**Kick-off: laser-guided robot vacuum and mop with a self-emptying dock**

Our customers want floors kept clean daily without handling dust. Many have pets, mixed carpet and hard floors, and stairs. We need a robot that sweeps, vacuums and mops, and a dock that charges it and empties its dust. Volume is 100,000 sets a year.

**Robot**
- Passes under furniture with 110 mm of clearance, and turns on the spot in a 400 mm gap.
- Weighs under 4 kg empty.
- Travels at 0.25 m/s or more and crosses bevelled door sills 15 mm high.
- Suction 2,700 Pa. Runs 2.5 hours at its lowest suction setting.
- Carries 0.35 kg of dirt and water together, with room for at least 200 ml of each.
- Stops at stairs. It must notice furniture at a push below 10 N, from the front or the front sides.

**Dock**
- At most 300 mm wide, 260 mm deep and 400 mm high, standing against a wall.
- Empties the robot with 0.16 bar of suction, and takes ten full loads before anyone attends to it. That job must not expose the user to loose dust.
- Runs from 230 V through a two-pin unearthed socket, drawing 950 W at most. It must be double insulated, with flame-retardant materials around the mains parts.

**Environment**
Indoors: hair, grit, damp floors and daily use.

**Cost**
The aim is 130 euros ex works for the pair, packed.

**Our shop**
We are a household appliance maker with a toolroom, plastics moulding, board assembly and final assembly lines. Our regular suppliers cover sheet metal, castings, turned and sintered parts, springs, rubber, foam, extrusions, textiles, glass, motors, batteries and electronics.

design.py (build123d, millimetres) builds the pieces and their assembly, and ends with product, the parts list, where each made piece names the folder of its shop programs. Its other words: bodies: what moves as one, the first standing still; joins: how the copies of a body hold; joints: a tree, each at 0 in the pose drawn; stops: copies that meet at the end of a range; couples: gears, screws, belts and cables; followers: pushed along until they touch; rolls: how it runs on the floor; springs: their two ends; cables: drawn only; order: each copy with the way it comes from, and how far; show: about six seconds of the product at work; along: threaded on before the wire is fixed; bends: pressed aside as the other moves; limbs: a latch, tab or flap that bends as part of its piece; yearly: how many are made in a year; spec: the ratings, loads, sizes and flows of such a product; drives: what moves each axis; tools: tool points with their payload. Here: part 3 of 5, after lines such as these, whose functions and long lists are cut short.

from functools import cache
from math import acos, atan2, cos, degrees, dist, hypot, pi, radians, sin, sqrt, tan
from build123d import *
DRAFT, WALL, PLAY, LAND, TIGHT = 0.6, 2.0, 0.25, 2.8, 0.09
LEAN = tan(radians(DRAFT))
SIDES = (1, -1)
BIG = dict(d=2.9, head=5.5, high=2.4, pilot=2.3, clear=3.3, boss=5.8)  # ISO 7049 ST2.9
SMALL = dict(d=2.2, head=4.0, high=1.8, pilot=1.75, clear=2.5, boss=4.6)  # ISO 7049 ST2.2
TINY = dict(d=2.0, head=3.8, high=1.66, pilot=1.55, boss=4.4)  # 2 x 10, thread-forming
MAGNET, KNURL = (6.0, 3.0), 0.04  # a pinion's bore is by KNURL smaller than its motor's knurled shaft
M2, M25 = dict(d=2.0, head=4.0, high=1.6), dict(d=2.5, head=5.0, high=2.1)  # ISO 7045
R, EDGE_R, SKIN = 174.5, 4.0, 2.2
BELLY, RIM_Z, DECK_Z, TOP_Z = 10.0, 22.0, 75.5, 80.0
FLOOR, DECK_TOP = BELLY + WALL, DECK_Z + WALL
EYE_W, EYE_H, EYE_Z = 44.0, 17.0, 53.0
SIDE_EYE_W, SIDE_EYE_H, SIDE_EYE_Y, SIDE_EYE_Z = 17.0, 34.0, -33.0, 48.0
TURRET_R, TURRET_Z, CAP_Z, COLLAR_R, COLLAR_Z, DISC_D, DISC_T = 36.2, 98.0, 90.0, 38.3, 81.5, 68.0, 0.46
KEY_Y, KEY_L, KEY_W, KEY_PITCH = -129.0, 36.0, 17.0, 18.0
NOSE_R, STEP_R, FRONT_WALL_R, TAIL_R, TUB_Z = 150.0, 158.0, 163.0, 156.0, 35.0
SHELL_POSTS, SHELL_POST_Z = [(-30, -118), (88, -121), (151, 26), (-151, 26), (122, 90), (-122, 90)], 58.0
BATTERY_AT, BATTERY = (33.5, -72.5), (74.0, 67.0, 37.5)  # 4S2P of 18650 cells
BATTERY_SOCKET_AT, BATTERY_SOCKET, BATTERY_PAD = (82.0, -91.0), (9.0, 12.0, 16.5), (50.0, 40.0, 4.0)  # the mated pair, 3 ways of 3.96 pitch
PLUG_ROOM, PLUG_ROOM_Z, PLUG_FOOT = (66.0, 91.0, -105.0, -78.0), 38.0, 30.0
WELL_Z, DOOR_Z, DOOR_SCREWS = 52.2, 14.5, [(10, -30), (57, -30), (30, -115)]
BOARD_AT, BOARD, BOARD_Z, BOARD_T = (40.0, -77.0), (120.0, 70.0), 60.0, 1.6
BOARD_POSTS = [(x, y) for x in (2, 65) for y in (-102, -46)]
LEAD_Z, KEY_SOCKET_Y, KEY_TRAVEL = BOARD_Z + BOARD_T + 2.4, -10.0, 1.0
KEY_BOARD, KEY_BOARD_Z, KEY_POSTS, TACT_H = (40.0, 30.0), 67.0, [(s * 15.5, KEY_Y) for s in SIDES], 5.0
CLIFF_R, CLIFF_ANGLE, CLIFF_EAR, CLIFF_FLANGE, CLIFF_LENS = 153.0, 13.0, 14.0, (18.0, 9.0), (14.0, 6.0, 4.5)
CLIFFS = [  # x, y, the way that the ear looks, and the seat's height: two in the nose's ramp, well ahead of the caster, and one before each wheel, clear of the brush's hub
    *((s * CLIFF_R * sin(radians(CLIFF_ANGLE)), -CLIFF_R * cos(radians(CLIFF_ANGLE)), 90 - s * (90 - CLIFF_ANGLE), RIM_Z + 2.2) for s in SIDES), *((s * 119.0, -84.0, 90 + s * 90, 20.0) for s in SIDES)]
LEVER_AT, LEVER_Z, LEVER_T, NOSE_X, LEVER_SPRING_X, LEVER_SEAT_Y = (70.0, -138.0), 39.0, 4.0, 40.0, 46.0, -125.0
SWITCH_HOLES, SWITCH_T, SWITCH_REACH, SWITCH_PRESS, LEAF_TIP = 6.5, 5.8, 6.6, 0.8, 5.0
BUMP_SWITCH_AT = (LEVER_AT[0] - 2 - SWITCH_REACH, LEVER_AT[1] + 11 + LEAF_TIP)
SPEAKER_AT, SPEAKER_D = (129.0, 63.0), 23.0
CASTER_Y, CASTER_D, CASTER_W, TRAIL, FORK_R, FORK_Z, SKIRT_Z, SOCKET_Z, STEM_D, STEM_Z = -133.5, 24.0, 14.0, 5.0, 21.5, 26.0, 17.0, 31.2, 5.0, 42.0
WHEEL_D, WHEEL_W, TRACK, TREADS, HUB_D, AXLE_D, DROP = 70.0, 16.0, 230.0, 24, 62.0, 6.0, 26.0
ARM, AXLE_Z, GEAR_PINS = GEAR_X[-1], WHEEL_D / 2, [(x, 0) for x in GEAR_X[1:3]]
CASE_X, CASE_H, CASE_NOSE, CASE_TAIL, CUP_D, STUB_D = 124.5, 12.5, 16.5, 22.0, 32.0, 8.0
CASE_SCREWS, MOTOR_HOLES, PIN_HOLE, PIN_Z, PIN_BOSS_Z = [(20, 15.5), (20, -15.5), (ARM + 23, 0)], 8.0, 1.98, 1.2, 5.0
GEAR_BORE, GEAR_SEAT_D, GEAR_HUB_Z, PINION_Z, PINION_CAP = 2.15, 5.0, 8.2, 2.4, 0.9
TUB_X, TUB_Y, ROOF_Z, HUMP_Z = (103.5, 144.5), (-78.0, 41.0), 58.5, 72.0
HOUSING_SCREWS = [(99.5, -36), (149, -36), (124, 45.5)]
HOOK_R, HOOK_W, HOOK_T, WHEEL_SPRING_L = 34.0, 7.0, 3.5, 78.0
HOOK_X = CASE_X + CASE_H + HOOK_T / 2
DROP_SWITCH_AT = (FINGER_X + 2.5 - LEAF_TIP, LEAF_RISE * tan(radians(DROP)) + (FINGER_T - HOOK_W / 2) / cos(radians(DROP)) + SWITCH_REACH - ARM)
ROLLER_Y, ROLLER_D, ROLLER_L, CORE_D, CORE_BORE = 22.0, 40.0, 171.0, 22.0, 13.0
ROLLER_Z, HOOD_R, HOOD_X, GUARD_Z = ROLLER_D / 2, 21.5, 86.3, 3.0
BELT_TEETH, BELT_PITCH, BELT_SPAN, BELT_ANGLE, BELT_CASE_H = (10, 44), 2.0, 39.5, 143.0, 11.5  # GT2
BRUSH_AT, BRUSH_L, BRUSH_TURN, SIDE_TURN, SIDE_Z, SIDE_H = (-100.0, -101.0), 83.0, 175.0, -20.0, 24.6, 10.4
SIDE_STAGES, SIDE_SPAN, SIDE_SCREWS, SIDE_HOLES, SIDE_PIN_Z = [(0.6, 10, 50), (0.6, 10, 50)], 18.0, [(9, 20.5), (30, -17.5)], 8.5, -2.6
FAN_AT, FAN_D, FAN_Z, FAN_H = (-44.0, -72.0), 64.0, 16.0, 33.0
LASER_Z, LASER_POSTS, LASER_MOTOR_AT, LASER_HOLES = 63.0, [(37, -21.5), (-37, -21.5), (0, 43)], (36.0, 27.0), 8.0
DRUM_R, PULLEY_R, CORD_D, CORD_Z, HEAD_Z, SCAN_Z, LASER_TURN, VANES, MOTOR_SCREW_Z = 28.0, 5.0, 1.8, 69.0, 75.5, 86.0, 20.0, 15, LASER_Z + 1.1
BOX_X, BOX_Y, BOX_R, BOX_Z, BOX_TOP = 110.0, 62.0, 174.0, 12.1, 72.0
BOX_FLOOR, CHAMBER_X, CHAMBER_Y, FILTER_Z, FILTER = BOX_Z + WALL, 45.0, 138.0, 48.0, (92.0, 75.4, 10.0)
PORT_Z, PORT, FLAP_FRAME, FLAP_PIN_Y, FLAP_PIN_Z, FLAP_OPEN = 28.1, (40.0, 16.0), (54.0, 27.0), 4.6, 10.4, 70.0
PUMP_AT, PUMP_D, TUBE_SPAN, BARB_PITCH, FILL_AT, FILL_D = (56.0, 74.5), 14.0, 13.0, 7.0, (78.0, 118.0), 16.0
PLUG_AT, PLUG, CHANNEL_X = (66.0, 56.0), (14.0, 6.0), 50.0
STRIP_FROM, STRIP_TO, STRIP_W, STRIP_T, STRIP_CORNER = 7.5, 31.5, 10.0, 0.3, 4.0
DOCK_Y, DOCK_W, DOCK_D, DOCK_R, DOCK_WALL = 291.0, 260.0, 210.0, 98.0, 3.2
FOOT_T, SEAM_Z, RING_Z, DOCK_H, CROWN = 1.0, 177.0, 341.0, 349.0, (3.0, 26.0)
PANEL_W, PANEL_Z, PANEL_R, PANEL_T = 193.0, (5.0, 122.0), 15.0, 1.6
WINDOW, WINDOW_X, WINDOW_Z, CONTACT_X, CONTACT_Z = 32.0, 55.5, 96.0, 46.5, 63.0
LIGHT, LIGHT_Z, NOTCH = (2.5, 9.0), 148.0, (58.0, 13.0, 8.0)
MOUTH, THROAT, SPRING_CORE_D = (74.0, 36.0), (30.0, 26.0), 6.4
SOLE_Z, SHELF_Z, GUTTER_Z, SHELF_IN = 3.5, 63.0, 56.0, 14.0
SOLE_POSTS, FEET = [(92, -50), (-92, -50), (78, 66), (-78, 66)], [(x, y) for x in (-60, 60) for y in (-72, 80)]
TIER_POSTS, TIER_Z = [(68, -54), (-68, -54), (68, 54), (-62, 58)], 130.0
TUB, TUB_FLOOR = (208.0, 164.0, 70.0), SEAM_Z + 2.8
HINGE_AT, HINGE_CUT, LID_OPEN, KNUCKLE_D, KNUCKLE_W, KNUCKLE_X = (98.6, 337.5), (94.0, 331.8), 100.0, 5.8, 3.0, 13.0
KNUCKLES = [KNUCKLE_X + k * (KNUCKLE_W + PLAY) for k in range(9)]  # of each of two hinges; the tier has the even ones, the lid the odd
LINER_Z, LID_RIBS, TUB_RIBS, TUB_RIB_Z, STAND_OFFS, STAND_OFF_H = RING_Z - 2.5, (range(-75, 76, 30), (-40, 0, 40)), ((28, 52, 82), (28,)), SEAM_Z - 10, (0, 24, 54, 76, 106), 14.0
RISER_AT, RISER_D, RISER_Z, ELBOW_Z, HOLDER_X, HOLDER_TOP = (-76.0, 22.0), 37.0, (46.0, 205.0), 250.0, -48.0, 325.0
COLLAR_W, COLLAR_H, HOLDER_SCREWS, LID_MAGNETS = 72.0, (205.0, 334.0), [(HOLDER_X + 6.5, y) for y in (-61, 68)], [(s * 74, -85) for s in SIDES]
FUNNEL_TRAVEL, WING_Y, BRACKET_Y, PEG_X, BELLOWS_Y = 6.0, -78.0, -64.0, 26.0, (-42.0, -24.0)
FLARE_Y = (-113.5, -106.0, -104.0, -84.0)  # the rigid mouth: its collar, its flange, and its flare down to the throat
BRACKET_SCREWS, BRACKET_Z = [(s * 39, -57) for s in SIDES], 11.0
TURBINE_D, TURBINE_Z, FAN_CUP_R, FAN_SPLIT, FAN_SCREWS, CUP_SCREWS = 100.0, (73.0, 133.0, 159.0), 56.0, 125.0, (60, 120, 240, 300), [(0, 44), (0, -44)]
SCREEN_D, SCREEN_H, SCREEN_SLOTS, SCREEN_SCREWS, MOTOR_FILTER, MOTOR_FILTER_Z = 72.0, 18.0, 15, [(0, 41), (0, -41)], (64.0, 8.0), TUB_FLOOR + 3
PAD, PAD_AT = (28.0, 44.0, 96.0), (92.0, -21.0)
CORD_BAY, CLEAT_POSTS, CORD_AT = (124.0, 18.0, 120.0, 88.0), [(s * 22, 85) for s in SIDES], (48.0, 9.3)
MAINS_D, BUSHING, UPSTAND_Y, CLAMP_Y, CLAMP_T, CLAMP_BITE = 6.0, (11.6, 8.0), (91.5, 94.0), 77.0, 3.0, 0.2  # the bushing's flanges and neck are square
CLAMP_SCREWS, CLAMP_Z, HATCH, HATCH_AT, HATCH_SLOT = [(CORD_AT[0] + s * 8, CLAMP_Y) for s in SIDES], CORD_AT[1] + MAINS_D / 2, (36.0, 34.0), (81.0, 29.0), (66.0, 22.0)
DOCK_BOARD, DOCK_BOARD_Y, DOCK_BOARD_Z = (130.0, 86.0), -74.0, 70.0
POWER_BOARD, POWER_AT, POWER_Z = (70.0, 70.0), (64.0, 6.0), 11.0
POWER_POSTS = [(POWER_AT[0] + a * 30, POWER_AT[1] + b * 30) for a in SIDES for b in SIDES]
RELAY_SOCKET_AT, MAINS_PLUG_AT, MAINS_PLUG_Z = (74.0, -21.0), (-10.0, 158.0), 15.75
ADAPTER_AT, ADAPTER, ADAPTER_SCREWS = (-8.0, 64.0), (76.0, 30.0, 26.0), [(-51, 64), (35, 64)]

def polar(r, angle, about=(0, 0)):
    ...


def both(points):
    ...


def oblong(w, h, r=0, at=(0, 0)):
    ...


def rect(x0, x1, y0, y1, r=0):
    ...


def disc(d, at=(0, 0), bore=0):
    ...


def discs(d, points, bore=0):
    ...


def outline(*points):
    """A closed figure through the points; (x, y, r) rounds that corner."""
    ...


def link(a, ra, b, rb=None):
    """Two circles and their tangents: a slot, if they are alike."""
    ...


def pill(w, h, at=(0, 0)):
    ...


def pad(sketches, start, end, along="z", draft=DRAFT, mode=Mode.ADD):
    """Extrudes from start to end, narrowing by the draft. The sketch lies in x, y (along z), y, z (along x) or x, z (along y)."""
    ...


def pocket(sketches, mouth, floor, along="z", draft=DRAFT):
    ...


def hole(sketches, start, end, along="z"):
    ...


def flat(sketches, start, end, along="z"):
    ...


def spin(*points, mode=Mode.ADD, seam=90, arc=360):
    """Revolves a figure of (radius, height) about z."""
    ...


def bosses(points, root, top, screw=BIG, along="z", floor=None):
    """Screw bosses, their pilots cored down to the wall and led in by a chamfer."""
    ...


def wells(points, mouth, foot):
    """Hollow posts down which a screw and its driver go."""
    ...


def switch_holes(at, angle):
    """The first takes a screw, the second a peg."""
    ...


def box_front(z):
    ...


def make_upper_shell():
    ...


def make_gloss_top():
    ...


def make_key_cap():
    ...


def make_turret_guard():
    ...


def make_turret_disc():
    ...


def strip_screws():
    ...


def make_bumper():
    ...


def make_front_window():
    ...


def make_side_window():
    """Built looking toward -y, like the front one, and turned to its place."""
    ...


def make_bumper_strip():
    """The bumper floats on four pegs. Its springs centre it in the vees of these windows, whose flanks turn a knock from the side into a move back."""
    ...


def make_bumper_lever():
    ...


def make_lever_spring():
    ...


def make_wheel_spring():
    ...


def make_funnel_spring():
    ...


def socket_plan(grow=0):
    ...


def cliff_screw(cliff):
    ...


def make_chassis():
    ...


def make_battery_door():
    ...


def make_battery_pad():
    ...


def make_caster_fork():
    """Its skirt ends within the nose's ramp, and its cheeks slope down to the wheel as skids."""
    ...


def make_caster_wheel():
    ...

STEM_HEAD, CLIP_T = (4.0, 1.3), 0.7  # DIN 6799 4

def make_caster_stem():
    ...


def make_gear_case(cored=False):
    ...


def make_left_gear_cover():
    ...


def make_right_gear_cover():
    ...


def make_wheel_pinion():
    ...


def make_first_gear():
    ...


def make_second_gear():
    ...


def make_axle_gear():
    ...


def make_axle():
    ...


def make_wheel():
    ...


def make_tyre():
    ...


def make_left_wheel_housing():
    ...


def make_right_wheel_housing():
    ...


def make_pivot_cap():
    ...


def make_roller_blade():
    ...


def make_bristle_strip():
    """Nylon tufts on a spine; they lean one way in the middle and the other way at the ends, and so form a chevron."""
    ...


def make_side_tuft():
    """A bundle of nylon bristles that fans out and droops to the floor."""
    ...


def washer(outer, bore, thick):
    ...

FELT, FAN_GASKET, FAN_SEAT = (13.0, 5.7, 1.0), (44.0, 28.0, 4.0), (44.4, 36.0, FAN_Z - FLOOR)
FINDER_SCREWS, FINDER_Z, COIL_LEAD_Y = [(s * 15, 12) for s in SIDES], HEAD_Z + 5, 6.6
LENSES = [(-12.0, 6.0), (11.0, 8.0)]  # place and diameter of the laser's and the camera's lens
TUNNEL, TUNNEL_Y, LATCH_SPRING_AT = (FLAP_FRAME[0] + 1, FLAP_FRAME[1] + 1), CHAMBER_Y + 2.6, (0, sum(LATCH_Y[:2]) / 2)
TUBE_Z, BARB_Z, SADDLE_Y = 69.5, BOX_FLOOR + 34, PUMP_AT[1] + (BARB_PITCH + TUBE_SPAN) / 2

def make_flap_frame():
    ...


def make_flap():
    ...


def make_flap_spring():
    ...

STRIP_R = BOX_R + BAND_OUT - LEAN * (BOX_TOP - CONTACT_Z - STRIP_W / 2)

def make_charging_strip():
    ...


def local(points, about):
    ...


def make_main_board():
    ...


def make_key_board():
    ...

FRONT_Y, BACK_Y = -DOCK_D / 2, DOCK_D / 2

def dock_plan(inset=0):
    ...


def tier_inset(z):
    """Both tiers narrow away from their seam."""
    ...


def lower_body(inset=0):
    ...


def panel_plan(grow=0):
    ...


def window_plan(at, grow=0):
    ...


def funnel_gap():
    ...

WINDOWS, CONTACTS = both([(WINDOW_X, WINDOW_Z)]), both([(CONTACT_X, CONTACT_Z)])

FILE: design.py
def tub_room(inset=0):
    with BuildPart(mode=Mode.PRIVATE) as p:
        pad(oblong(TUB[0] - 2 * inset, TUB[1] - 2 * inset, TUB[2] - inset), RING_Z, TUB_FLOOR + min(inset, 0))
    return p.part


def finger_notch(grow):
    w, h, deep = NOTCH
    face = FRONT_Y + tier_inset(RING_Z)
    figure = outline((-w / 2 - grow - 3.5, RING_Z + 9), (-w / 2 + 5 - grow, RING_Z - h - grow, 10 + grow), (w / 2 - 5 + grow, RING_Z - h - grow, 10 + grow), (w / 2 + grow + 3.5, RING_Z + 9))
    with BuildPart(mode=Mode.PRIVATE) as p:
        pad(figure, face - 1, face + deep + grow + 1, "y", 25)
        pad(outline((face - 5, RING_Z + 5), (face + deep + grow + 0.5, RING_Z + 5), (face + deep + grow - 1.5, RING_Z - 20), (face - 5, RING_Z - 20)), -50, 50, "x", 0, Mode.INTERSECT)
    return p.part


def knuckles(places, root, bore_d):
    (y, z), r = HINGE_AT, KNUCKLE_D / 2
    for x in places:
        for s in SIDES:
            flat(disc(KNUCKLE_D, HINGE_AT) + rect(y - r, y + r, root, z) - disc(bore_d, HINGE_AT), s * x, s * (x + KNUCKLE_W), "x")

def make_upper_tier():
    under = RING_Z - 2.5
    with BuildPart() as p:
        pad(dock_plan(), SEAM_Z, RING_Z)
        chamfer(p.edges().group_by(Axis.Z)[0], 0.4)
        with BuildPart(mode=Mode.SUBTRACT):  # the room between the wall and the bag's tub
            pad(dock_plan(DOCK_WALL - 0.2), SEAM_Z, under)
            flat(dock_plan(1.6), SEAM_Z, SEAM_Z + 3.3)
            add(tub_room(-2.6), mode=Mode.SUBTRACT)
            pocket(rect(-120, 120, HINGE_CUT[0] - 2.5, 120), under, HINGE_CUT[1] - 2.5)
            add(finger_notch(2.6), mode=Mode.SUBTRACT)
        add([tub_room(), finger_notch(0)], mode=Mode.SUBTRACT)
        # Hinge
        pocket(rect(-120, 120, HINGE_CUT[0], 120), RING_Z, HINGE_CUT[1])
        knuckles(KNUCKLES[::2], HINGE_CUT[1], 2.5 - TIGHT)
        # The tub's floor: a grid of ribs below bears the suction, and ribs above keep the bag off the floor, so that air reaches the screen from all round
        ribs = [oblong(1.6, TUB[1], 0, at) for at in both([(x, 0) for x in TUB_RIBS[0]])] + [oblong(TUB[0], 1.6, 0, (0, s * y)) for y in TUB_RIBS[1] for s in SIDES]
        ribs += [link(TIER_POSTS[k], 0.8, TIER_POSTS[k + 1]) for k in (0, 2)] + [disc(RISER_D + 6.4, RISER_AT)]
        pad(((ribs[0] + ribs[1:]) & oblong(TUB[0] - 1, TUB[1] - 1, TUB[2])) - disc(RISER_D + 3.2, RISER_AT), SEAM_Z + 0.5, TUB_RIB_Z)
        with BuildPart():
            pad([Rot(0, 0, a) * rect(SCREEN_D / 2 + 3, 120, -0.85, 0.85) for a in {s * a for a in STAND_OFFS for s in SIDES}], TUB_FLOOR, TUB_FLOOR + STAND_OFF_H)
            add(tub_room(-1), mode=Mode.INTERSECT)
        wells(TIER_POSTS, TUB_FLOOR, TIER_Z)
        bosses(SCREEN_SCREWS + HOLDER_SCREWS, SEAM_Z + 0.3, SEAM_Z - 7, floor=TUB_FLOOR)
        pad([oblong(2, 9, 0, (s * 45, DOCK_BOARD_Y - 1)) for s in SIDES], SEAM_Z + 0.5, DOCK_BOARD_Z + DOCK_BOARD[1] - 5)
        hole(rect(-50, 50, DOCK_BOARD_Y - BOARD_T - 0.15, DOCK_BOARD_Y + 0.15), DOCK_BOARD_Z + DOCK_BOARD[1] - 5, DOCK_BOARD_Z + DOCK_BOARD[1] + 0.1)
        pad(disc(38.3), SEAM_Z + 0.5, SEAM_Z - 5.5, draft=1)  # the fan's rubber stretches over it
        hole(disc(34), TUB_FLOOR, SEAM_Z)
        pocket(disc(34), SEAM_Z, SEAM_Z - 5.5, draft=-DRAFT)
        pocket([disc(RISER_D + 0.4, RISER_AT), disc(BAG_SOCKET_D + 0.2, BAG_LEAD_AT)], TUB_FLOOR, SEAM_Z - 5.5)
        flat(disc(MOTOR_FILTER[0] - 3, bore=MOTOR_FILTER[0] - 6.2), TUB_FLOOR, MOTOR_FILTER_Z)  # the filter's seat and its spokes
        pad([Rot(0, 0, a) * oblong(MOTOR_FILTER[0] - 5, 1.7) for a in (0, 60, 120)], SEAM_Z + 0.3, MOTOR_FILTER_Z)
        pad([link(at, 4.6, (at[0] * 1.01, at[1] * 1.015)) for at in LID_MAGNETS], RING_Z - 1, RING_Z - MAGNET[1] - WALL)
        hole(discs(MAGNET[0] + 0.15, LID_MAGNETS), RING_Z - MAGNET[1], RING_Z)
    return p.part


def mouth_plan(grow):
    return oblong(TUB[0] + 2 * grow, TUB[1] + 2 * grow, TUB[2] + grow)


def gasket_plan(inner=2.5, outer=6.5):
    return mouth_plan(outer) - mouth_plan(inner)


def make_dock_lid():
    edge, low, (rise, run) = tier_inset(RING_Z) - 0.1, RING_Z + 0.4, CROWN
    slope = 90 - degrees(atan2(rise, run))
    with BuildPart() as p:
        pad(dock_plan(edge), low, DOCK_H - rise)
        pad(dock_plan(edge + LEAN * (DOCK_H - rise - low)), DOCK_H - rise, DOCK_H, draft=slope)
        fillet(p.edges().group_by(Axis.Z)[-1], 200)
        fillet(p.edges().filter_by_position(Axis.Z, DOCK_H - rise - 0.01, DOCK_H - rise + 0.01), 1.2)
        with BuildPart(mode=Mode.SUBTRACT):
            pad(dock_plan(edge + 2.3), low, DOCK_H - rise - 2.3)
            pad(dock_plan(edge + 2.3 + LEAN * (DOCK_H - rise - 2.3 - low)), DOCK_H - rise - 2.3, DOCK_H - 2.6, draft=slope)
        # The gasket's rib, and a grid to which the liner is welded; under suction the grid's ends land on the tub's rim
        pad(gasket_plan(3.4, 5.6), RING_Z + 2.1, DOCK_H - 2.6, draft=-DRAFT)
        with BuildPart():
            grid = gasket_plan(-4.6, -3.2) + [oblong(1.4, 200, 0, (x, 0)) for x in LID_RIBS[0]] + [oblong(240, 1.4, 0, (0, y)) for y in LID_RIBS[1]]
            pad(grid & mouth_plan(4.4), LINER_Z, DOCK_H - 2.4, draft=-DRAFT)
            pocket(gasket_plan(-2.8, 9), LINER_Z, RING_Z + 0.2, draft=1)
            hole(gasket_plan(2.2, 9), RING_Z, RING_Z + 2.3)
        # The magnets' bosses, on which the lid shuts, and the hinges, tied to the gasket's rib
        pad(discs(8.6, LID_MAGNETS), RING_Z, low + 4.6, draft=-DRAFT)
        pad([link(at, 3, (at[0] * 1.025, at[1] * 1.04)) for at in LID_MAGNETS], low, low + 4, draft=-DRAFT)
        hole(discs(MAGNET[0] + 0.15, LID_MAGNETS), RING_Z, low + MAGNET[1])
        knuckles(KNUCKLES[1::2], DOCK_H - 4, 2.7)
        flat([rect(s * (x + 0.7), s * (x + KNUCKLE_W - 0.7), TUB[1] / 2 + 5, HINGE_AT[0]) for x in KNUCKLES[1::2] for s in SIDES], RING_Z + 2.3, DOCK_H - 3)
    return p.part


def make_lid_liner():
    """With the lid's skin and the grid between them it is one stiff sandwich."""
    with BuildPart() as p:
        flat(mouth_plan(-3), LINER_Z - WALL, LINER_Z)
        pad([oblong(12, 1.4, 0, (x, s * (TUB[1] / 2 - 5.4))) for x in (-30, 30) for s in SIDES], LINER_Z, LINER_Z + 1.5, draft=8)  # they locate it within the grid's frame
    return p.part


def make_lid_gasket():
    with BuildPart() as p:
        flat(gasket_plan(), 0, 3)
    return p.part


NOSE_Y, WINDOW_Y = -119.5, -91.5


def make_front_panel():
    with BuildPart() as p:
        flat(panel_plan(), FRONT_Y - 1, -60, "y")
        add(lower_body(), mode=Mode.INTERSECT)
        add(lower_body(PANEL_T), mode=Mode.SUBTRACT)
        with BuildPart():
            pad([window_plan(at, 1.8) for at in WINDOWS], FRONT_Y, WINDOW_Y + PANEL_T, "y", 1.5)
            add(lower_body(0.5), mode=Mode.INTERSECT)
        pocket([window_plan(at) for at in WINDOWS], FRONT_Y, WINDOW_Y, "y", 1.5)
        with BuildPart():
            pad([pill(10, 18, at) for at in CONTACTS], FRONT_Y + 6, NOSE_Y, "y", 1)
            add(lower_body(0.5), mode=Mode.SUBTRACT)
        pocket([pill(6.8, 11.8, at) for at in CONTACTS], FRONT_Y + 8, NOSE_Y + PANEL_T, "y")
        hole([pill(3.4, 8.4, at) for at in CONTACTS] + [funnel_gap()], NOSE_Y - 1, FRONT_Y + 9, "y")
    return p.part


def make_light_guide():
    with BuildPart() as p:
        flat(pill(LIGHT[0] - 0.1, LIGHT[1] - 0.1), 0, DOCK_WALL, "y")
        flat(pill(7, 14), DOCK_WALL, DOCK_WALL + 1.5, "y")
    return p.part


def make_cord_cleat():
    foot, face = CORD_BAY[3] + 9, BACK_Y - 1.4
    with BuildPart() as p:
        flat(rect(-44, 44, 44, 110, 10), face - 2.4, face, "y")
        pad(discs(10.4, CLEAT_POSTS), face - 2.4, foot, "y")
        pocket(discs(6.6, CLEAT_POSTS), face, foot + WALL, "y")
        hole(discs(BIG["clear"], CLEAT_POSTS), foot, face, "y")
    return p.part


def make_soleplate():
    with BuildPart() as p:
        flat(dock_plan(tier_inset(FOOT_T) + 3 + PLAY), FOOT_T, SOLE_Z)
        pad(discs(10.4, SOLE_POSTS), SOLE_Z, SOLE_Z + 3)
        pocket(discs(6.6, SOLE_POSTS), FOOT_T, SOLE_Z + 1)
        hole(discs(BIG["clear"], SOLE_POSTS), FOOT_T, SOLE_Z + 3)
        bosses(POWER_POSTS, SOLE_Z, POWER_Z)
        bosses(BRACKET_SCREWS + ADAPTER_SCREWS, SOLE_Z, BRACKET_Z, floor=SOLE_Z - 1)
        pad([rect(s * 7, s * 9, WING_Y + 8, -50) for s in SIDES], SOLE_Z, PORT_Z - THROAT[1] / 2 - WALL)  # the tube's rails
        pad(rect(-32, 32, FRONT_Y + 5.6, FRONT_Y + 7.4), SOLE_Z, PORT_Z - MOUTH[1] / 2 - 0.8)
        # The cord's anchorage: the bushing's groove drops into the notch of a braced upstand, and a clamp squeezes the sheath on a saddle
        (x, z), (flange, neck), (front, back) = CORD_AT, BUSHING, UPSTAND_Y
        pad(rect(x - 10, x + 10, front, back) + [rect(x + s * 8.4, x + s * 10, front - 7, front) for s in SIDES], SOLE_Z, z + flange / 2)
        pocket(oblong(neck + 0.3, 8, 0, (x, front)), z + flange / 2, z - neck / 2)
        bosses(CLAMP_SCREWS, SOLE_Z, CLAMP_Z)
        pad([oblong(12, 1.4, 0, (x, CLAMP_Y + s * 1.6)) - discs(3, CLAMP_SCREWS) for s in SIDES], SOLE_Z, z - MAINS_D / 2 + CLAMP_BITE)
        flat(floor_duct_plan(-1.6) - floor_duct_plan(-0.2), SOLE_Z, SOLE_Z + 1.5)
    return p.part


def make_cord_clamp():
    """Its tooth presses the cord down between the saddle's two ribs."""
    with BuildPart() as p:
        flat(link(CLAMP_SCREWS[0], 3.5, CLAMP_SCREWS[1]) - discs(BIG["clear"], CLAMP_SCREWS), CLAMP_Z, CLAMP_Z + CLAMP_T)
        pad(oblong(9, 1.6, 0, (CORD_AT[0], CLAMP_Y)), CLAMP_Z, CLAMP_Z - 3 * CLAMP_BITE, draft=20)
    return p.part


def make_hatch_pad():
    """It shuts the hatch through which the vacuum motor is plugged to the power board."""
    x, y = HATCH_SLOT
    with BuildPart() as p:
        flat(oblong(HATCH[0] + 7, HATCH[1] + 7, 6, HATCH_AT) - rect(x - 12, x + 4.5, y - 6, y + 6, 3), 0, 5)
    return p.part


def make_dock_foot():
    with BuildPart() as p:
        flat(pill(40, 12), 0, FOOT_T)
    return p.part


# ======== Dock: the dirt's way
def throat(grow=0):
    return oblong(THROAT[0] + 2 * grow, THROAT[1] + 2 * grow, 6 + grow, (0, PORT_Z))


def mouth(inset=0):
    return oblong(MOUTH[0] - 2 * inset, MOUTH[1] - 2 * inset, 12 - inset, (0, PORT_Z))


def make_funnel():
    """A short lip, stretched over the tube's collar, which bears it against the suction."""
    front, back = FLARE_Y[:2]
    with BuildPart() as p:
        pad(mouth(), back, front - 1.5, "y", 1)
        pad(mouth(1.2), front - 1.5, -125, "y", 1)
        pocket(mouth(WALL + 0.2), back, front, "y")
        pocket(mouth(2 * WALL), -125, front, "y")
        pocket(disc(2 * BOX_R, (0, -DOCK_Y)), BOX_TOP, 0)
    return p.part


def make_funnel_tube():
    top, (front, flange, wide, neck), pegs = PORT_Z + THROAT[1] / 2 + WALL, FLARE_Y, both([(PEG_X, PORT_Z)])
    at = lambda y, face: Plane.XZ.offset(-y) * face
    with BuildPart() as p:
        pad(mouth(WALL), flange, front, "y")
        flat(mouth(), flange, wide, "y")
        loft([at(wide, mouth(WALL - 0.2)), at(neck, throat(WALL + 0.05))], ruled=True)
        pad(throat(WALL + 0.05), neck, BELLOWS_Y[0], "y")
        # Cored bosses are the springs' seats
        pad(discs(SPRING_CORE_D + 3.6, pegs), wide, WING_Y, "y")
        pad(discs(4, pegs), WING_Y, BRACKET_Y + 8, "y")
        # Stops: two ribs before the bracket, and a lug behind it
        pad([rect(s * 16, s * 22.4, PORT_Z - 1, PORT_Z + 1) for s in SIDES], neck - 10, BRACKET_Y - FUNNEL_TRAVEL, "y")
        flat(rect(-5, 5, top - 1, top + 2.5), BRACKET_Y + 2.9, BRACKET_Y + 5, "y")
        loft([at(front, mouth(2 * WALL - 0.1)), at(wide - 0.5, mouth(2 * WALL)), at(neck - 0.5, throat(0.05))], ruled=True, mode=Mode.SUBTRACT)
        pocket(throat(0.05), neck - 0.5, BELLOWS_Y[0], "y")
        pocket(discs(SPRING_CORE_D, pegs), wide, WING_Y - WALL, "y")
    return p.part


GUIDE_HALF, GUIDE_TOP = THROAT[0] / 2 + WALL + 0.1, PORT_Z + THROAT[1] / 2 + WALL + 0.1


def bracket_notches(mode):
    pad(rect(-GUIDE_HALF, GUIDE_HALF, BRACKET_Y - 3, BRACKET_Y + 14), GUIDE_TOP, SOLE_Z, draft=-DRAFT, mode=mode)
    pad([oblong(4.2, 8, 0, (s * PEG_X, BRACKET_Y + 1)) for s in SIDES], PORT_Z + 2.1, SOLE_Z, draft=-DRAFT, mode=mode)


def make_funnel_bracket():
    half, top = GUIDE_HALF, GUIDE_TOP
    plan = rect(-35, 35, BRACKET_Y - 0.18, BRACKET_Y + 3.2) + rect(-half - 2.6, half + 2.6, BRACKET_Y, BRACKET_Y + 11)
    with BuildPart() as p:
        pad(plan, BRACKET_Z, top + 4)
        pad(plan, BRACKET_Z, SOLE_Z)
        bracket_notches(Mode.SUBTRACT)
        pocket(rect(-half - 4, half + 4, BRACKET_Y + 2.8, BRACKET_Y + 14), top + 4, top - 0.5)
        flat([link((x, y), 4, (x * 0.86, BRACKET_Y + 3), 2.5) for x, y in BRACKET_SCREWS], BRACKET_Z, BRACKET_Z + WALL)
        hole(discs(BIG["clear"], BRACKET_SCREWS), BRACKET_Z, BRACKET_Z + WALL)
    return p.part


BELLOWS_FOLDS = [(BELLOWS_Y[0] - 6, 0), *((BELLOWS_Y[0] + (BELLOWS_Y[1] - BELLOWS_Y[0]) * k / 6, 2.6 * (k % 2)) for k in range(7)), (BELLOWS_Y[1] + 6, 0)]


def make_bellows():
    with BuildPart() as p:
        for grow, mode in ((WALL + 0.8, Mode.ADD), (WALL - 0.45, Mode.SUBTRACT)):
            loft([Plane.XZ.offset(-y) * throat(grow + out) for y, out in BELLOWS_FOLDS], ruled=True, mode=mode)
    return p.part


def floor_duct_plan(inset=0):
    half, knee = THROAT[0] / 2 + 4.5 - inset, (0, RISER_AT[1])
    return rect(-half, half, BELLOWS_Y[1] + 6 + inset, knee[1]) + link(knee, half, RISER_AT, half + 2)


def make_floor_duct():
    with BuildPart() as p:
        pad(floor_duct_plan(), SOLE_Z, RISER_Z[0])
        pad(throat(WALL - 0.25), BELLOWS_Y[1] + 7, BELLOWS_Y[1], "y")
        pad(disc(RISER_D + 4.4, RISER_AT), RISER_Z[0], RISER_Z[0] + 12)
        pocket(disc(RISER_D + 0.4, RISER_AT), RISER_Z[0] + 12, RISER_Z[0])
        pocket(floor_duct_plan(WALL), SOLE_Z, RISER_Z[0] - WALL)
        hole(disc(RISER_D - 4, RISER_AT), RISER_Z[0] - WALL, RISER_Z[0])
        pocket(throat(-0.2), BELLOWS_Y[1], BELLOWS_Y[1] + 9, "y")
    return p.part


def make_riser():
    with BuildPart() as p:
        flat(disc(RISER_D, bore=RISER_D - 4), *RISER_Z)
    return p.part


ELBOW_FOOT, ELBOW_NOSE, RISER_SEAL, BAG_SEAL, BAG_SOCKET_D = TUB_FLOOR + 2.1, HOLDER_X - 1.8, (44.0, 36.0, 3.0), (43.0, 31.0, 3.0), 7.0


def make_riser_seal():
    return washer(*RISER_SEAL)


def make_bag_seal():
    return washer(*BAG_SEAL)


def elbow_bores():
    r = RISER_D / 2
    with BuildPart(mode=Mode.PRIVATE) as up:
        spin((0, ELBOW_FOOT), (r + 0.35, ELBOW_FOOT), (r + 0.08, RISER_Z[1]), (r - 1.4, RISER_Z[1]), (r - 2, ELBOW_Z + r - 3, 6), (0, ELBOW_Z + r - 1), seam=180)
    with BuildPart(mode=Mode.PRIVATE) as out:
        pad(disc(RISER_D - 6, (0, ELBOW_Z - 3)), ELBOW_NOSE - RISER_AT[0], 0, "x")
    return up.part, out.part


def make_bag_elbow():
    r, nose = RISER_D / 2, ELBOW_NOSE - RISER_AT[0]
    with BuildPart() as p:
        spin((0, ELBOW_FOOT), (r + 2.3, ELBOW_FOOT), (r + 2.1, RISER_Z[1] + 2), (r + 0.6, RISER_Z[1] + 4), (r, ELBOW_Z + r - 1, 8), (0, ELBOW_Z + r + 1), seam=180)
        flat(disc(RISER_D - 2, (0, ELBOW_Z - 3)), 0, nose, "x")
        add(elbow_bores(), mode=Mode.SUBTRACT)
    return p.part


INLET_AT = (RISER_AT[1], ELBOW_Z - 3)
BAG_SWITCH_AT, BAG_LEAD_AT = (RISER_AT[1] - 28, COLLAR_H[0] - SWITCH_REACH), (HOLDER_X + 8, -41)


def make_bag_holder():
    x, y, half = HOLDER_X, RISER_AT[1], COLLAR_W / 2 + 0.3
    with BuildPart() as p:
        flat(outline((x, TUB_FLOOR), (x, HOLDER_TOP), (-110, HOLDER_TOP - 0.65), (-110, HOLDER_TOP - 2.15), (x - 2.4, HOLDER_TOP - 2.8), (x - 2.4, TUB_FLOOR)), -90, 90, "y")
        add(tub_room(0.1), mode=Mode.INTERSECT)
        flat([rect(y + s * half, y + s * (half + 1.6), COLLAR_H[0], HOLDER_TOP - 5) for s in SIDES] + [rect(y - 15, y + half + 1.6, COLLAR_H[0] - 1.6, COLLAR_H[0])], x, x + 2.3, "x")
        lips = [(y + s * (half - 1.5), z) for s in SIDES for z in (220, 262, 304)]
        flat([oblong(6.2, 12, 0, at) for at in lips], x + 2.3, x + 3.9, "x")
        screw_at, peg_at = switch_holes(BAG_SWITCH_AT, 90)
        pad([disc(BAG_SEAL[0] + 4, INLET_AT), disc(TINY["boss"], screw_at)], x - 2.4, x - 4.8, "x")
        hole([oblong(5.6, 14, 0, (at[0] + (1.3 if at[0] < y else -1.3), at[1])) for at in lips] + [disc(RISER_D - 1.7, INLET_AT), disc(TINY["pilot"], screw_at)], x - 5, x, "x")
        hole(disc(BAG_SEAL[0] + 0.3, INLET_AT), ELBOW_NOSE, x, "x")
        flat(disc(2, peg_at), x, x + 3, "x")
        pad([rect(b - 5, b + 5, TUB_FLOOR, TUB_FLOOR + WALL + 0.07) for a, b in HOLDER_SCREWS], x, HOLDER_SCREWS[0][0] + 4.5, "x")
        hole([link((a, b), BIG["clear"] / 2, (a + 6, b), BIG["clear"] / 2 + 0.1) for a, b in HOLDER_SCREWS], TUB_FLOOR, TUB_FLOOR + 3)
    return p.part


def make_bag_collar():
    """Its own x and y are the dock's y and z."""
    y = RISER_AT[1]
    with BuildPart() as p:
        flat(rect(y - COLLAR_W / 2, y + COLLAR_W / 2, *COLLAR_H, 4) - disc(RISER_D - 3, INLET_AT) - pill(36, 9, (y, COLLAR_H[1] - 9)), 0, 2)
    return p.part


def make_fan_screen():
    """Slotted in its side as well as its top, so that the bag can't shut it. Its cone holds the motor's filter."""
    r, low, top, step = SCREEN_D / 2, TUB_FLOOR, TUB_FLOOR + SCREEN_H, 360 / SCREEN_SLOTS
    with BuildPart() as p:
        spin((r, low), (r - 4.5, top, 3), (0, top), (0, top - WALL), (r - 6.1, top - WALL, 1), (r - 2.1, low))
        hole([Rot(0, 0, k * step) * link((9, 0), 1, (22.5, 0), 2.8) for k in range(SCREEN_SLOTS)], top, top - WALL)
        pocket([Rot(0, 0, (k + 0.5) * step) * rect(r - 8, r + 3, -4.6, 4.6) for k in range(SCREEN_SLOTS)], top, MOTOR_FILTER_Z, draft=3)
        flat([disc(8, at) + oblong(8, 6, 0, (0, at[1] * 0.92)) - disc(SCREEN_D - 2) for at in SCREEN_SCREWS], low, low + WALL)
        hole(discs(BIG["clear"], SCREEN_SCREWS), low, low + WALL)
    return p.part


def make_motor_filter():
    """Open-cell foam that keeps grit from a torn or changed bag out of the fan."""
    with BuildPart() as p:
        flat(disc(MOTOR_FILTER[0]), 0, MOTOR_FILTER[1])
    return p.part


FAN_EARS, CUP_FLOOR, CAP_UNDER = [polar(FAN_CUP_R + 3.4, a) for a in FAN_SCREWS], SHELF_Z + 2.4, TURBINE_Z[2] + 4


def make_fan_cup():
    with BuildPart() as p:
        pad(disc(2 * FAN_CUP_R), FAN_SPLIT, SHELF_Z)
        pad([link(at, 3.1, (at[0] * 0.93, at[1] * 0.93)) for at in FAN_EARS], FAN_SPLIT, FAN_SPLIT - 10)
        pocket(disc(2 * FAN_CUP_R - 4.8), FAN_SPLIT, CUP_FLOOR)
        pocket(oblong(130, 40), FAN_SPLIT, CUP_FLOOR + 18, draft=3)  # exhaust, and the way of the leads
        pad(disc(44, bore=40), CUP_FLOOR, CUP_FLOOR + 6)
        hole(discs(BIG["pilot"], FAN_EARS), FAN_SPLIT, FAN_SPLIT - 10)
        hole(discs(BIG["clear"], CUP_SCREWS), SHELF_Z, CUP_FLOOR)
    return p.part


def make_fan_cap():
    r = FAN_CUP_R
    with BuildPart() as p:
        spin((r, FAN_SPLIT), (r - 0.45, CAP_UNDER + 2.4, 4), (24.8, CAP_UNDER + 2.4), (24.7, CAP_UNDER + 9), (22.4, CAP_UNDER + 9), (22.3, CAP_UNDER), (r - 2.85, CAP_UNDER, 1.6), (r - 2.4, FAN_SPLIT))
        flat([disc(8, at) - disc(2 * r - 2) for at in FAN_EARS], FAN_SPLIT, FAN_SPLIT + WALL)
        hole(discs(BIG["clear"], FAN_EARS), FAN_SPLIT, FAN_SPLIT + WALL)
    return p.part


def make_fan_top_rubber():
    r, top = TURBINE_D / 2, TURBINE_Z[2]
    with BuildPart() as p:
        spin((r - 0.8, top - 20), (r + 3.2, top - 20), (r + 3.1, CAP_UNDER + 0.5, 2), (22.2, CAP_UNDER + 0.5), (22.1, SEAM_Z + 0.6), (18.6, SEAM_Z + 0.6), (18.4, top), (r - 1, top))
    return p.part


def make_fan_foot_rubber():
    with BuildPart() as p:
        spin((0, CUP_FLOOR + 2), (13, CUP_FLOOR + 2), (13.2, CUP_FLOOR), (20.1, CUP_FLOOR), (20, TURBINE_Z[0] + 5), (12, TURBINE_Z[0] + 5), (11.9, TURBINE_Z[0]), (0, TURBINE_Z[0]))
    return p.part


def make_sound_pad():
    with BuildPart() as p:
        flat(oblong(*PAD[:2]), 0, PAD[2])
    return p.part


# ======== Bought parts, to their catalogue sizes
def screw(kind, length):
    d, head, high = kind["d"], kind["head"], kind["high"]
    tip = [(0.1 * d, -length), (d / 2, -length + 0.8 * d)] if "pilot" in kind else [(0.38 * d, -length), (d / 2, -length + 0.3)]
    with BuildPart() as p:
        spin((0, -length), *tip, (d / 2, 0), (head / 2, 0), (head / 2, 0.5 * high), (0.32 * head, high), (0, high))
        hole(oblong(0.5 * head, 0.12 * head) + oblong(0.12 * head, 0.5 * head), high, 0.4 * high)
    return p.part


def countersunk_screw():
    """ISO 7050 ST2.2 x 6.5."""
    with BuildPart() as p:
        spin((0, -6.5), (0.2, -6.5), (1.1, -4.7), (1.1, -1.1), (1.9, -0.3), (1.9, 0), (0, 0))
        hole(oblong(2, 0.5) + oblong(0.5, 2), 0, -0.7)
    return p.part


def dowel(d, length):
    with BuildPart() as p:
        spin((0, 0), (0.4 * d, 0), (d / 2, 0.1 * d), (d / 2, length - 0.1 * d), (0.4 * d, length), (0, length))
    return p.part


MOTORS = {  # can, length, boss, shaft, shaft's reach, screws, their radius
    "wheel": (27.7, 32.6, 10.0, 2.3, 7.0, M25, MOTOR_HOLES), "roller": (27.7, 38.0, 10.0, 2.3, 9.6, M25, MOTOR_HOLES),
    "side": (32.0, 19.5, 6.4, 2.0, 5.8, M2, SIDE_HOLES), "laser": (24.4, 12.3, 6.4, 2.0, 9.0, M2, LASER_HOLES)}


def motor_can(name):
    d, length, boss, shaft, _, kind, r = MOTORS[name]
    with BuildPart() as p:
        spin((shaft / 2 + 0.03, 1.6), (boss / 2, 1.6), (boss / 2, 0), (d / 2, 0, 0.8), (d / 2, -length), (shaft / 2 + 0.03, -length), (shaft / 2 + 0.03, 2 - length), (d / 2 - 3.5, 2 - length), (d / 2 - 3.5, -4.5), (shaft / 2 + 0.03, -4.5), seam=0)
        hole(discs(kind["d"], [(0, s * r) for s in SIDES]), 0, -4)
        if name == "wheel":
            flat(disc(25, bore=5), -length - 1.6, -length)  # the Hall sensor's board
        flat([oblong(1.6, 0.5, 0, (d / 2 - 3, s * 0.8)) for s in SIDES], -length - (4 if name == "wheel" else 1), -length)
    return p.part


def motor_rotor(name):
    d, length, _, shaft, reach, _, _ = MOTORS[name]
    with BuildPart() as p:
        flat(disc(shaft), 0.2 - length, reach)
        chamfer(p.edges().group_by(Axis.Z)[-1], 0.3)
        flat(disc(d - 8), 2.2 - length, -4.7)
        if name == "wheel":
            flat(disc(shaft), -length - 3, 0)
            flat(disc(12), -length - 5, -length - 2.5)  # eight-pole magnet
    return p.part


def make_blower():
    r = FAN_D / 2
    with BuildPart() as p:
        flat(disc(44), 0, 11)
        flat(disc(FAN_D) + rect(-r, -12, 0, r + 3), 11, FAN_H)
        hole(disc(FAN_D - 3) + rect(-r + 1.5, -13.5, 0, r + 3), 12.5, FAN_H - 3)
        hole(disc(FAN_GASKET[1]), FAN_H - 3, FAN_H)
        hole(disc(3.06), 2, 13)
    return p.part


def impeller(d, low, high, blades, shaft, foot):
    flat(disc(d), low, low + 1.2)
    flat(disc(shaft), foot, low + 4)
    flat([Rot(0, 0, 360 * k / blades) * outline((0.2 * d, 0), (0.2 * d + 1.4, 0), polar(d / 2 - 0.4, 32), polar(d / 2 - 0.4, 35)) for k in range(blades)], low, high)


def make_blower_impeller():
    with BuildPart() as p:
        impeller(FAN_D - 10, 13, FAN_H - 4, 9, 3, 2.1)
    return p.part


def make_turbine():
    low, neck, top = TURBINE_Z
    with BuildPart() as p:
        spin((4.03, low + 3), (0, low + 3), (0, low), (12, low), (12, low + 5), (30, low + 5), (30, neck), (TURBINE_D / 2, neck), (TURBINE_D / 2, top), (17, top), (17, top - 1), (TURBINE_D / 2 - 1, top - 1),
             (TURBINE_D / 2 - 1, neck + 3), (4.03, neck + 3), (4.03, neck - 6), (19, neck - 6), (19, low + 10), (4.03, low + 10))
        hole(discs(12, [polar(39, a) for a in range(0, 360, 45)]), neck, neck + 3)
    return p.part


def make_turbine_rotor():
    low, neck, top = TURBINE_Z
    with BuildPart() as p:
        impeller(TURBINE_D - 12, neck + 9, top - 3, 9, 8, low + 3.1)
        flat(disc(37), low + 10.3, neck - 6.3)
    return p.part


def make_battery():
    w, length, h = BATTERY
    with BuildPart() as p:
        flat(oblong(w - 6, h - 6) + discs(18.6, [(i * (w - 18.6) / 6, k * (h - 18.6) / 2) for i in (-3, -1, 1, 3) for k in SIDES]), -length / 2, length / 2, "y")
    return p.part


def make_cliff_sensor():
    with BuildPart() as p:
        flat(oblong(*CLIFF_LENS[:2], 1), -CLIFF_LENS[2], 0)
        flat(oblong(*CLIFF_FLANGE, 1) + link((0, 0), 2.6, (CLIFF_EAR, 0)) - disc(SMALL["clear"], (CLIFF_EAR, 0)), 0, WALL)
        hole(discs(3.4, [(s * 3.5, 0) for s in SIDES]), -CLIFF_LENS[2], 1 - CLIFF_LENS[2])
    return p.part


def block(w, d, h):
    with BuildPart() as p:
        flat(oblong(w, d), 0, h)
    return p.part


def make_microswitch():
    """It lies on its side, its leaf toward +x."""
    with BuildPart() as p:
        flat(rect(-1.5, 5, -6.4, 6.4) - discs(2.1, switch_holes((0, 0), 0)), 0, SWITCH_T)
        flat([rect(-4, -1.5, y - 0.25, y + 0.25) for y in (-5, 0, 5)], 2.4, 3.4)
    return p.part


def make_switch_leaf():
    """Drawn free; what works the switch presses it in by SWITCH_PRESS, twice what it needs to change over."""
    crest = SWITCH_REACH + SWITCH_PRESS
    back = [(5, 6.4), (5, 6), (crest - 1.3, 1.6 - LEAF_TIP), (crest - 0.2, 0.4 - LEAF_TIP), (crest - 0.2, -0.4 - LEAF_TIP), (crest - 1.3, -1.6 - LEAF_TIP)]
    with BuildPart() as p:
        flat(outline(*back, *[(x + 0.2, y) for x, y in reversed(back)]) + rect(1.5, 5.2, 6.4, 6.6), 1.1, SWITCH_T - 1.1)
    return p.part


def make_battery_socket():
    """With the plug of the battery's lead in it, from below."""
    roof = PLUG_ROOM_Z + WALL
    with BuildPart() as p:
        flat(socket_plan(1.5), roof, roof + 1)
        flat(socket_plan(), PLUG_FOOT, PLUG_FOOT + BATTERY_SOCKET[2])
    return p.part


def make_magnet():
    with BuildPart() as p:
        flat(disc(MAGNET[0]), 0, MAGNET[1])
        chamfer(p.edges().filter_by(GeomType.CIRCLE), 0.15)
    return p.part


def make_bag_socket():
    """With the plug of the switch's lead in it, from above."""
    with BuildPart() as p:
        flat(disc(BAG_SOCKET_D), -7, 8)
        flat(disc(BAG_SOCKET_D + 3), 0, 1.2)
    return p.part


def make_tact_switch():
    with BuildPart() as p:
        flat(oblong(6, 6), 0, TACT_H - KEY_TRAVEL)
        hole(disc(3.6), TACT_H, 0.8)
    return p.part


def make_tact_plunger():
    """The switch's rubber dome, which the cap presses a little at rest."""
    with BuildPart() as p:
        flat(disc(3.5), 0.8, TACT_H + 0.1)
    return p.part


def make_speaker():
    with BuildPart() as p:
        spin((0, 1.5), (9, 0), (SPEAKER_D / 2, 0), (SPEAKER_D / 2, 2.6), (6, 3.4), (6, 5.5), (0, 5.5))
    return p.part


def make_range_finder():
    with BuildPart() as p:
        flat(rect(-19, 19, -16, 16, 4), FINDER_Z, FINDER_Z + BOARD_T)
        flat(rect(-18, 18, -16, 4, 4), FINDER_Z + BOARD_T, SCAN_Z + 5)
        flat([disc(d, (x, SCAN_Z)) for x, d in LENSES], -21, -12, "y")
        hole(discs(SMALL["clear"], FINDER_SCREWS), FINDER_Z, FINDER_Z + BOARD_T)
    return p.part


def make_clip():
    with BuildPart() as p:
        flat(disc(9, bore=4) - rect(0, 6, -1.67, 1.67), 0, CLIP_T)
    return p.part


def make_filter():
    """Its frame is faced with 2 of foam, which the chamber's walls squeeze by 0.6 all round."""
    w, d, h = FILTER
    with BuildPart() as p:
        flat(oblong(w, d) - oblong(w - 10, d - 8), 0, h)
        pleats = [(-w / 2 + 4 + k * (w - 8) / 24, 1 + 7 * (k % 2)) for k in range(25)]
        flat(outline(*pleats, *[(x, z + 1.4) for x, z in reversed(pleats)]), -d / 2 + 3, d / 2 - 3, "y")
    return p.part


def make_pump():
    with BuildPart() as p:
        flat(disc(PUMP_D), BOX_FLOOR, BARB_Z)
        flat(discs(2.1, [(0, s * BARB_PITCH / 2) for s in SIDES], 1.2), BARB_Z, BARB_Z + 5)
    return p.part


def make_check_valve():
    with BuildPart() as p:
        spin((0.6, BOX_Z - 1.5), (2, BOX_Z - 1.5), (2, BOX_FLOOR + 3), (3.6, BOX_FLOOR + 3), (3.6, BOX_FLOOR + 14), (1.05, BOX_FLOOR + 14), (1.05, BOX_FLOOR + 19), (0.6, BOX_FLOOR + 19))
    return p.part


def hose(top, end):
    """A silicone tube of 2 x 4 that runs from one of the pump's barbs over and down."""
    knee = top - TUBE_SPAN / 2
    with BuildPart() as p:
        with BuildLine(Plane.XZ) as way:
            Line((0, BARB_Z), (0, knee))
            ThreePointArc((0, knee), (TUBE_SPAN / 2, top), (TUBE_SPAN, knee))
            Line((TUBE_SPAN, knee), (TUBE_SPAN, end))
        sweep(Plane.XY.offset(BARB_Z) * disc(4, bore=2), way.wire())
    return p.part


def make_bag():
    def body(k):
        pad(rect(HOLDER_X + 8 + k, 120, -100, 100) & oblong(TUB[0] - 12 - 2 * k, TUB[1] - 12 - 2 * k, TUB[2] - 6 - k), TUB_FLOOR + SCREEN_H + 0.2 + k, LINER_Z - WALL - 1 - k, draft=0, mode=Mode.SUBTRACT if k else Mode.ADD)
    with BuildPart() as p:
        body(0)
        body(0.6)
        flat(disc(52, INLET_AT), HOLDER_X + 2.1, HOLDER_X + 8.3, "x")
        hole(disc(RISER_D - 3, INLET_AT), HOLDER_X, HOLDER_X + 10, "x")
    return p.part


def make_bag_flap():
    """Drawn as the fan's air holds it open. It is moulded flat, and falls shut behind the bag's inlet when the fan stops."""
    (y, z), x, r = INLET_AT, HOLDER_X + 8.6, (RISER_D - 3) / 2 + 4
    with BuildPart() as p:
        flat(outline((x, y - r), (x + 2 * r, y - r, r - 1), (x + 2 * r, y + r, r - 1), (x, y + r)), z + r, z + r + 1)
        flat(rect(y - r, y + r, z + r, z + r + 8), x, x + 1, "x")  # the foot, glued to the bag's inside
    return p.part


CONTACT_TIP = sqrt((STRIP_R + STRIP_T) ** 2 - (CONTACT_X - 1.5) ** 2) - DOCK_Y


def make_dock_contact():
    with BuildPart() as p:
        flat(pill(6.3, 11.3), NOSE_Y + PANEL_T, NOSE_Y + 22, "y")
        flat(pill(3, 8), CONTACT_TIP, NOSE_Y + PANEL_T, "y")
    return p.part


def make_adapter():
    with BuildPart() as p:
        flat(oblong(*ADAPTER[:2], 2), SOLE_Z + 0.2, SOLE_Z + ADAPTER[2])
        flat(pill(ADAPTER[0] + 19, 9) - discs(BIG["clear"], local(ADAPTER_SCREWS, ADAPTER_AT)), BRACKET_Z, BRACKET_Z + WALL)
    return p.part


def make_cord_bushing():
    """It is moulded on the cord; its groove holds it against pull and push, and its square against turning."""
    (flange, neck), (front, back) = BUSHING, UPSTAND_Y
    with BuildPart() as p:
        flat(oblong(neck, neck, 1), front - 2, back + 2, "y")
        for a, b in ((front - 2, front - 0.05), (back + 0.05, back + 2)):
            flat(oblong(flange, flange, 1), a, b, "y")
        pad(disc(neck - 0.1), back + 2, back + 18, "y", 1.5)
        hole(disc(MAINS_D), front - 2, back + 18, "y")
    return p.part


def make_mains_plug():
    """CEE 7/17: pins of 4.8 x 19, 19 apart."""
    with BuildPart() as p:
        pad(pill(30, 14), 27, 0, "y", 6)
        flat(disc(36.5) & oblong(40, 2 * MAINS_PLUG_Z), 27, 30, "y")
        flat(discs(4.8, [(s * 9.5, 0) for s in SIDES]), 30, 49, "y")
    return p.part


# ======== Places
DOCK, FLIP = Pos(0, DOCK_Y, 0), Rot(180, 0, 0)

ARMS = [Location(Plane((s * CASE_X, -ARM, AXLE_Z), x_dir=(0, 1, 0), z_dir=(s, 0, 0))) for s in SIDES]
ROLLER = Location(Plane((0, ROLLER_Y, ROLLER_Z), x_dir=(0, *polar(1, BELT_ANGLE)), z_dir=(1, 0, 0)))
BELT = ROLLER * Pos(0, 0, HOOD_X)
SIDE = Pos(*BRUSH_AT, SIDE_Z) * Rot(0, 0, SIDE_TURN)
SIDE_MOTOR = SIDE * Pos(0, 0, SIDE_H + WALL) * FLIP
BRUSH, HEAD, CASTER = Pos(*BRUSH_AT) * Rot(0, 0, BRUSH_TURN), Rot(0, 0, LASER_TURN), Pos(0, CASTER_Y, 0)
LASER_MOTOR = Pos(*LASER_MOTOR_AT, LASER_Z) * Rot(0, 0, 180 + degrees(atan2(*LASER_MOTOR_AT[::-1])))
WALL_EYE = degrees(acos(-SIDE_EYE_Y / (R - SKIN)))
SIDE_EYES = [Rot(0, 0, s * WALL_EYE) for s in SIDES]
FLAPS = [Pos(0, box_front(PORT_Z) + WALL, PORT_Z) * Rot(DRAFT, 0, 0), Pos(0, TUNNEL_Y, PORT_Z)]
KEYS = [Pos(0, KEY_Y + s * KEY_PITCH / 2, KEY_BOARD_Z + BOARD_T) for s in SIDES]
TO_X, TO_Y, TO_FRONT = Rot(0, 90, 0), Rot(-90, 0, 0), Rot(90, 0, 0)
BUMP_SWITCHES = [Pos(s * BUMP_SWITCH_AT[0], BUMP_SWITCH_AT[1], LEVER_Z - s * SWITCH_T / 2) * Rot(0, 90 - 90 * s, 0) for s in SIDES]
DROP_SWITCHES = [Pos(s * DROP_SWITCH_AT[0], DROP_SWITCH_AT[1], ROOF_Z + WALL + (1 + s) * SWITCH_T / 2) * Rot(0, 90 + 90 * s, 0) * Rot(0, 0, -90) for s in SIDES]
BAG_SWITCH = DOCK * Location(Plane((HOLDER_X, *BAG_SWITCH_AT), x_dir=(0, 0, 1), z_dir=(1, 0, 0)))


def on_box_front(x, z):
    return Pos(x, box_front(z), z) * Rot(90 + DRAFT, 0, 0)


def down(points, z):
    return [Pos(x, y, z) for x, y in points]


def up(points, z):
    return [Pos(x, y, z) * FLIP for x, y in points]


if __name__ == "__main__":
    st29, st29_short, st29_long, st22, m2, m25 = screw(BIG, 9.5), screw(BIG, 8), screw(BIG, 19), screw(SMALL, 6.5), screw(M2, 5), screw(M25, 5)
    m2_short, sunk22, st20, leaf, magnet = screw(M2, 4), countersunk_screw(), screw(TINY, 10), make_switch_leaf(), make_magnet()
    gear_case, wheel_pinion, first_gear, second_gear, axle_gear, axle, wheel, tyre = (f() for f in (
        make_gear_case, make_wheel_pinion, make_first_gear, make_second_gear, make_axle_gear, make_axle, make_wheel, make_tyre))
    wheel_motor, wheel_rotor, wheel_spring, gear_pin, axle_bush = motor_can("wheel"), motor_rotor("wheel"), make_wheel_spring(), dowel(2, 14), washer(10, AXLE_D + 0.05, 10)
    lever, lever_spring, lever_washer, switch, cliff, tact = make_bumper_lever(), make_lever_spring(), washer(6, 2.7, 0.5), make_microswitch(), make_cliff_sensor(), make_tact_switch()
    side_window, wall_sensor, pivot_cap, blade, bristles, tuft = make_side_window(), block(12, 6, 24), make_pivot_cap(), make_roller_blade(), make_bristle_strip(), make_side_tuft()
    flap_frame, flap, flap_pin, flap_spring, strip = make_flap_frame(), make_flap(), dowel(2, 50), make_flap_spring(), make_charging_strip()
    hinge_pin, plunger, foot, funnel_spring, sound_pad, contact = dowel(2.5, 30), make_tact_plunger(), make_dock_foot(), make_funnel_spring(), make_sound_pad(), make_dock_contact()
    assembly = Compound(children=[
        Pos() * make_chassis(),  # Chassis-1
        Pos() * make_upper_shell(),  # Upper shell-1
        *[at * st29 for at in up(SHELL_POSTS, SHELL_POST_Z - WALL)],  # Shell screw
        Pos() * make_gloss_top(),  # Gloss top-1
        Pos(0, KEY_Y, 0) * make_key_cap(),  # Key cap-1
        Pos(0, KEY_Y, KEY_BOARD_Z) * make_key_board(),  # Key board-1
        *[at * tact for at in KEYS],  # Key switch
        *[at * plunger for at in KEYS],  # Key plunger
        *[at * st22 for at in up(KEY_POSTS, KEY_BOARD_Z)],  # Key board screw
        Pos() * make_turret_guard(),  # Turret guard-1
        Pos(0, 0, TURRET_Z - DISC_T) * make_turret_disc(),  # Turret disc-1
        Pos() * make_bumper(),  # Bumper-1
        Pos() * make_bumper_strip(),  # Bumper strip-1
        *[at * sunk22 for at in up(strip_screws(), RIM_Z - WALL)],  # Strip screw
        Pos() * make_front_window(),  # Front window-1
        Pos(0, -166, EYE_Z - 6) * block(34, 6, 12),  # Front sensor-1
        *[at * side_window for at in SIDE_EYES],  # Side window
        *[at * Pos(0, -167, SIDE_EYE_Z - 12) * wall_sensor for at in SIDE_EYES],  # Wall sensor
        *[Pos(s * LEVER_AT[0], LEVER_AT[1], LEVER_Z) * Rot(0, 90 - 90 * s, 0) * lever for s in SIDES],  # Bumper lever
        *[at * lever_washer for at in down(both([LEVER_AT]), LEVER_Z + LEVER_T / 2 + 0.15)],  # Lever washer
        *[at * st22 for at in down(both([LEVER_AT]), LEVER_Z + LEVER_T / 2 + 0.65)],  # Lever screw
        *[Pos(s * LEVER_SPRING_X, LEVER_AT[1] + 2, LEVER_Z) * TO_Y * lever_spring for s in SIDES],  # Lever spring
        *[at * switch for at in BUMP_SWITCHES],  # Bumper switch
        *[at * leaf for at in BUMP_SWITCHES],  # Bumper switch leaf
        *[at * st20 for at in down(both(switch_holes(BUMP_SWITCH_AT, 180)[:1]), LEVER_Z + SWITCH_T / 2)],  # Bumper switch screw
        *[Pos(x, y, z) * Rot(0, 0, a) * cliff for x, y, a, z in CLIFFS],  # Cliff sensor
        *[Pos(*cliff_screw(c), c[3] + WALL) * st22 for c in CLIFFS],  # Cliff screw
        Pos(*SPEAKER_AT, FLOOR) * make_speaker(),  # Speaker-1
        Pos() * make_battery_socket(),  # Battery socket-1
        Pos(*BATTERY_AT, WELL_Z - BATTERY[2] / 2) * make_battery(),  # Battery-1
        Pos(*BATTERY_AT, FLOOR) * make_battery_pad(),  # Battery pad-1
        Pos() * make_battery_door(),  # Battery door-1
        *[at * st29 for at in up(DOOR_SCREWS, DOOR_Z - WALL)],  # Door screw
        Pos(*BOARD_AT, BOARD_Z) * make_main_board(),  # Main board-1
        *[at * st29_short for at in down(BOARD_POSTS, BOARD_Z + BOARD_T)],  # Main board screw
        Pos(PLUG_AT[0], box_front(PLUG_AT[1]) - 3.5, PLUG_AT[1] - PLUG[1] / 2) * block(PLUG[0], 7, PLUG[1]),  # Spring pins-1
        CASTER * make_caster_fork(),  # Caster fork-1
        CASTER * make_caster_stem(),  # Caster stem-1
        CASTER * Pos(0, 0, STEM_Z + 0.22) * make_clip(),  # Caster clip-1
        CASTER * Pos(-10, TRAIL, CASTER_D / 2) * TO_X * dowel(3, 20),  # Caster pin-1
        CASTER * Pos(0, TRAIL, CASTER_D / 2) * TO_X * make_caster_wheel(),  # Caster wheel-1
        Pos() * make_left_wheel_housing(),  # Left wheel housing-1
        Pos() * make_right_wheel_housing(),  # Right wheel housing-1
        *[at * st29 for at in down(both(HOUSING_SCREWS), TUB_Z + WALL)],  # Housing screw
        *[at * switch for at in DROP_SWITCHES],  # Drop switch
        *[at * leaf for at in DROP_SWITCHES],  # Drop switch leaf
        *[at * st20 for at in down(both(switch_holes(DROP_SWITCH_AT, 90)[:1]), ROOF_Z + WALL + SWITCH_T)],  # Drop switch screw
        *[Pos(s * HOOK_X, HOOK_W / 2 - ARM, AXLE_Z + HOOK_R) * TO_Y * wheel_spring for s in SIDES],  # Wheel spring
        *[at * gear_case for at in ARMS],  # Gear case
        ARMS[0] * make_left_gear_cover(),  # Left gear cover-1
        ARMS[1] * make_right_gear_cover(),  # Right gear cover-1
        *[at * on * st22 for at in ARMS for on in down(CASE_SCREWS, CASE_H + WALL)],  # Gear cover screw
        *[at * wheel_motor for at in ARMS],  # Wheel motor
        *[at * wheel_rotor for at in ARMS],  # Wheel motor rotor
        *[at * Pos(0, s * MOTOR_HOLES, WALL) * m25 for at in ARMS for s in SIDES],  # Wheel motor screw
        *[at * Pos(0, 0, PINION_Z) * wheel_pinion for at in ARMS],  # Wheel pinion
        *[at * on * gear_pin for at in ARMS for on in down(GEAR_PINS, PIN_Z)],  # Gear pin
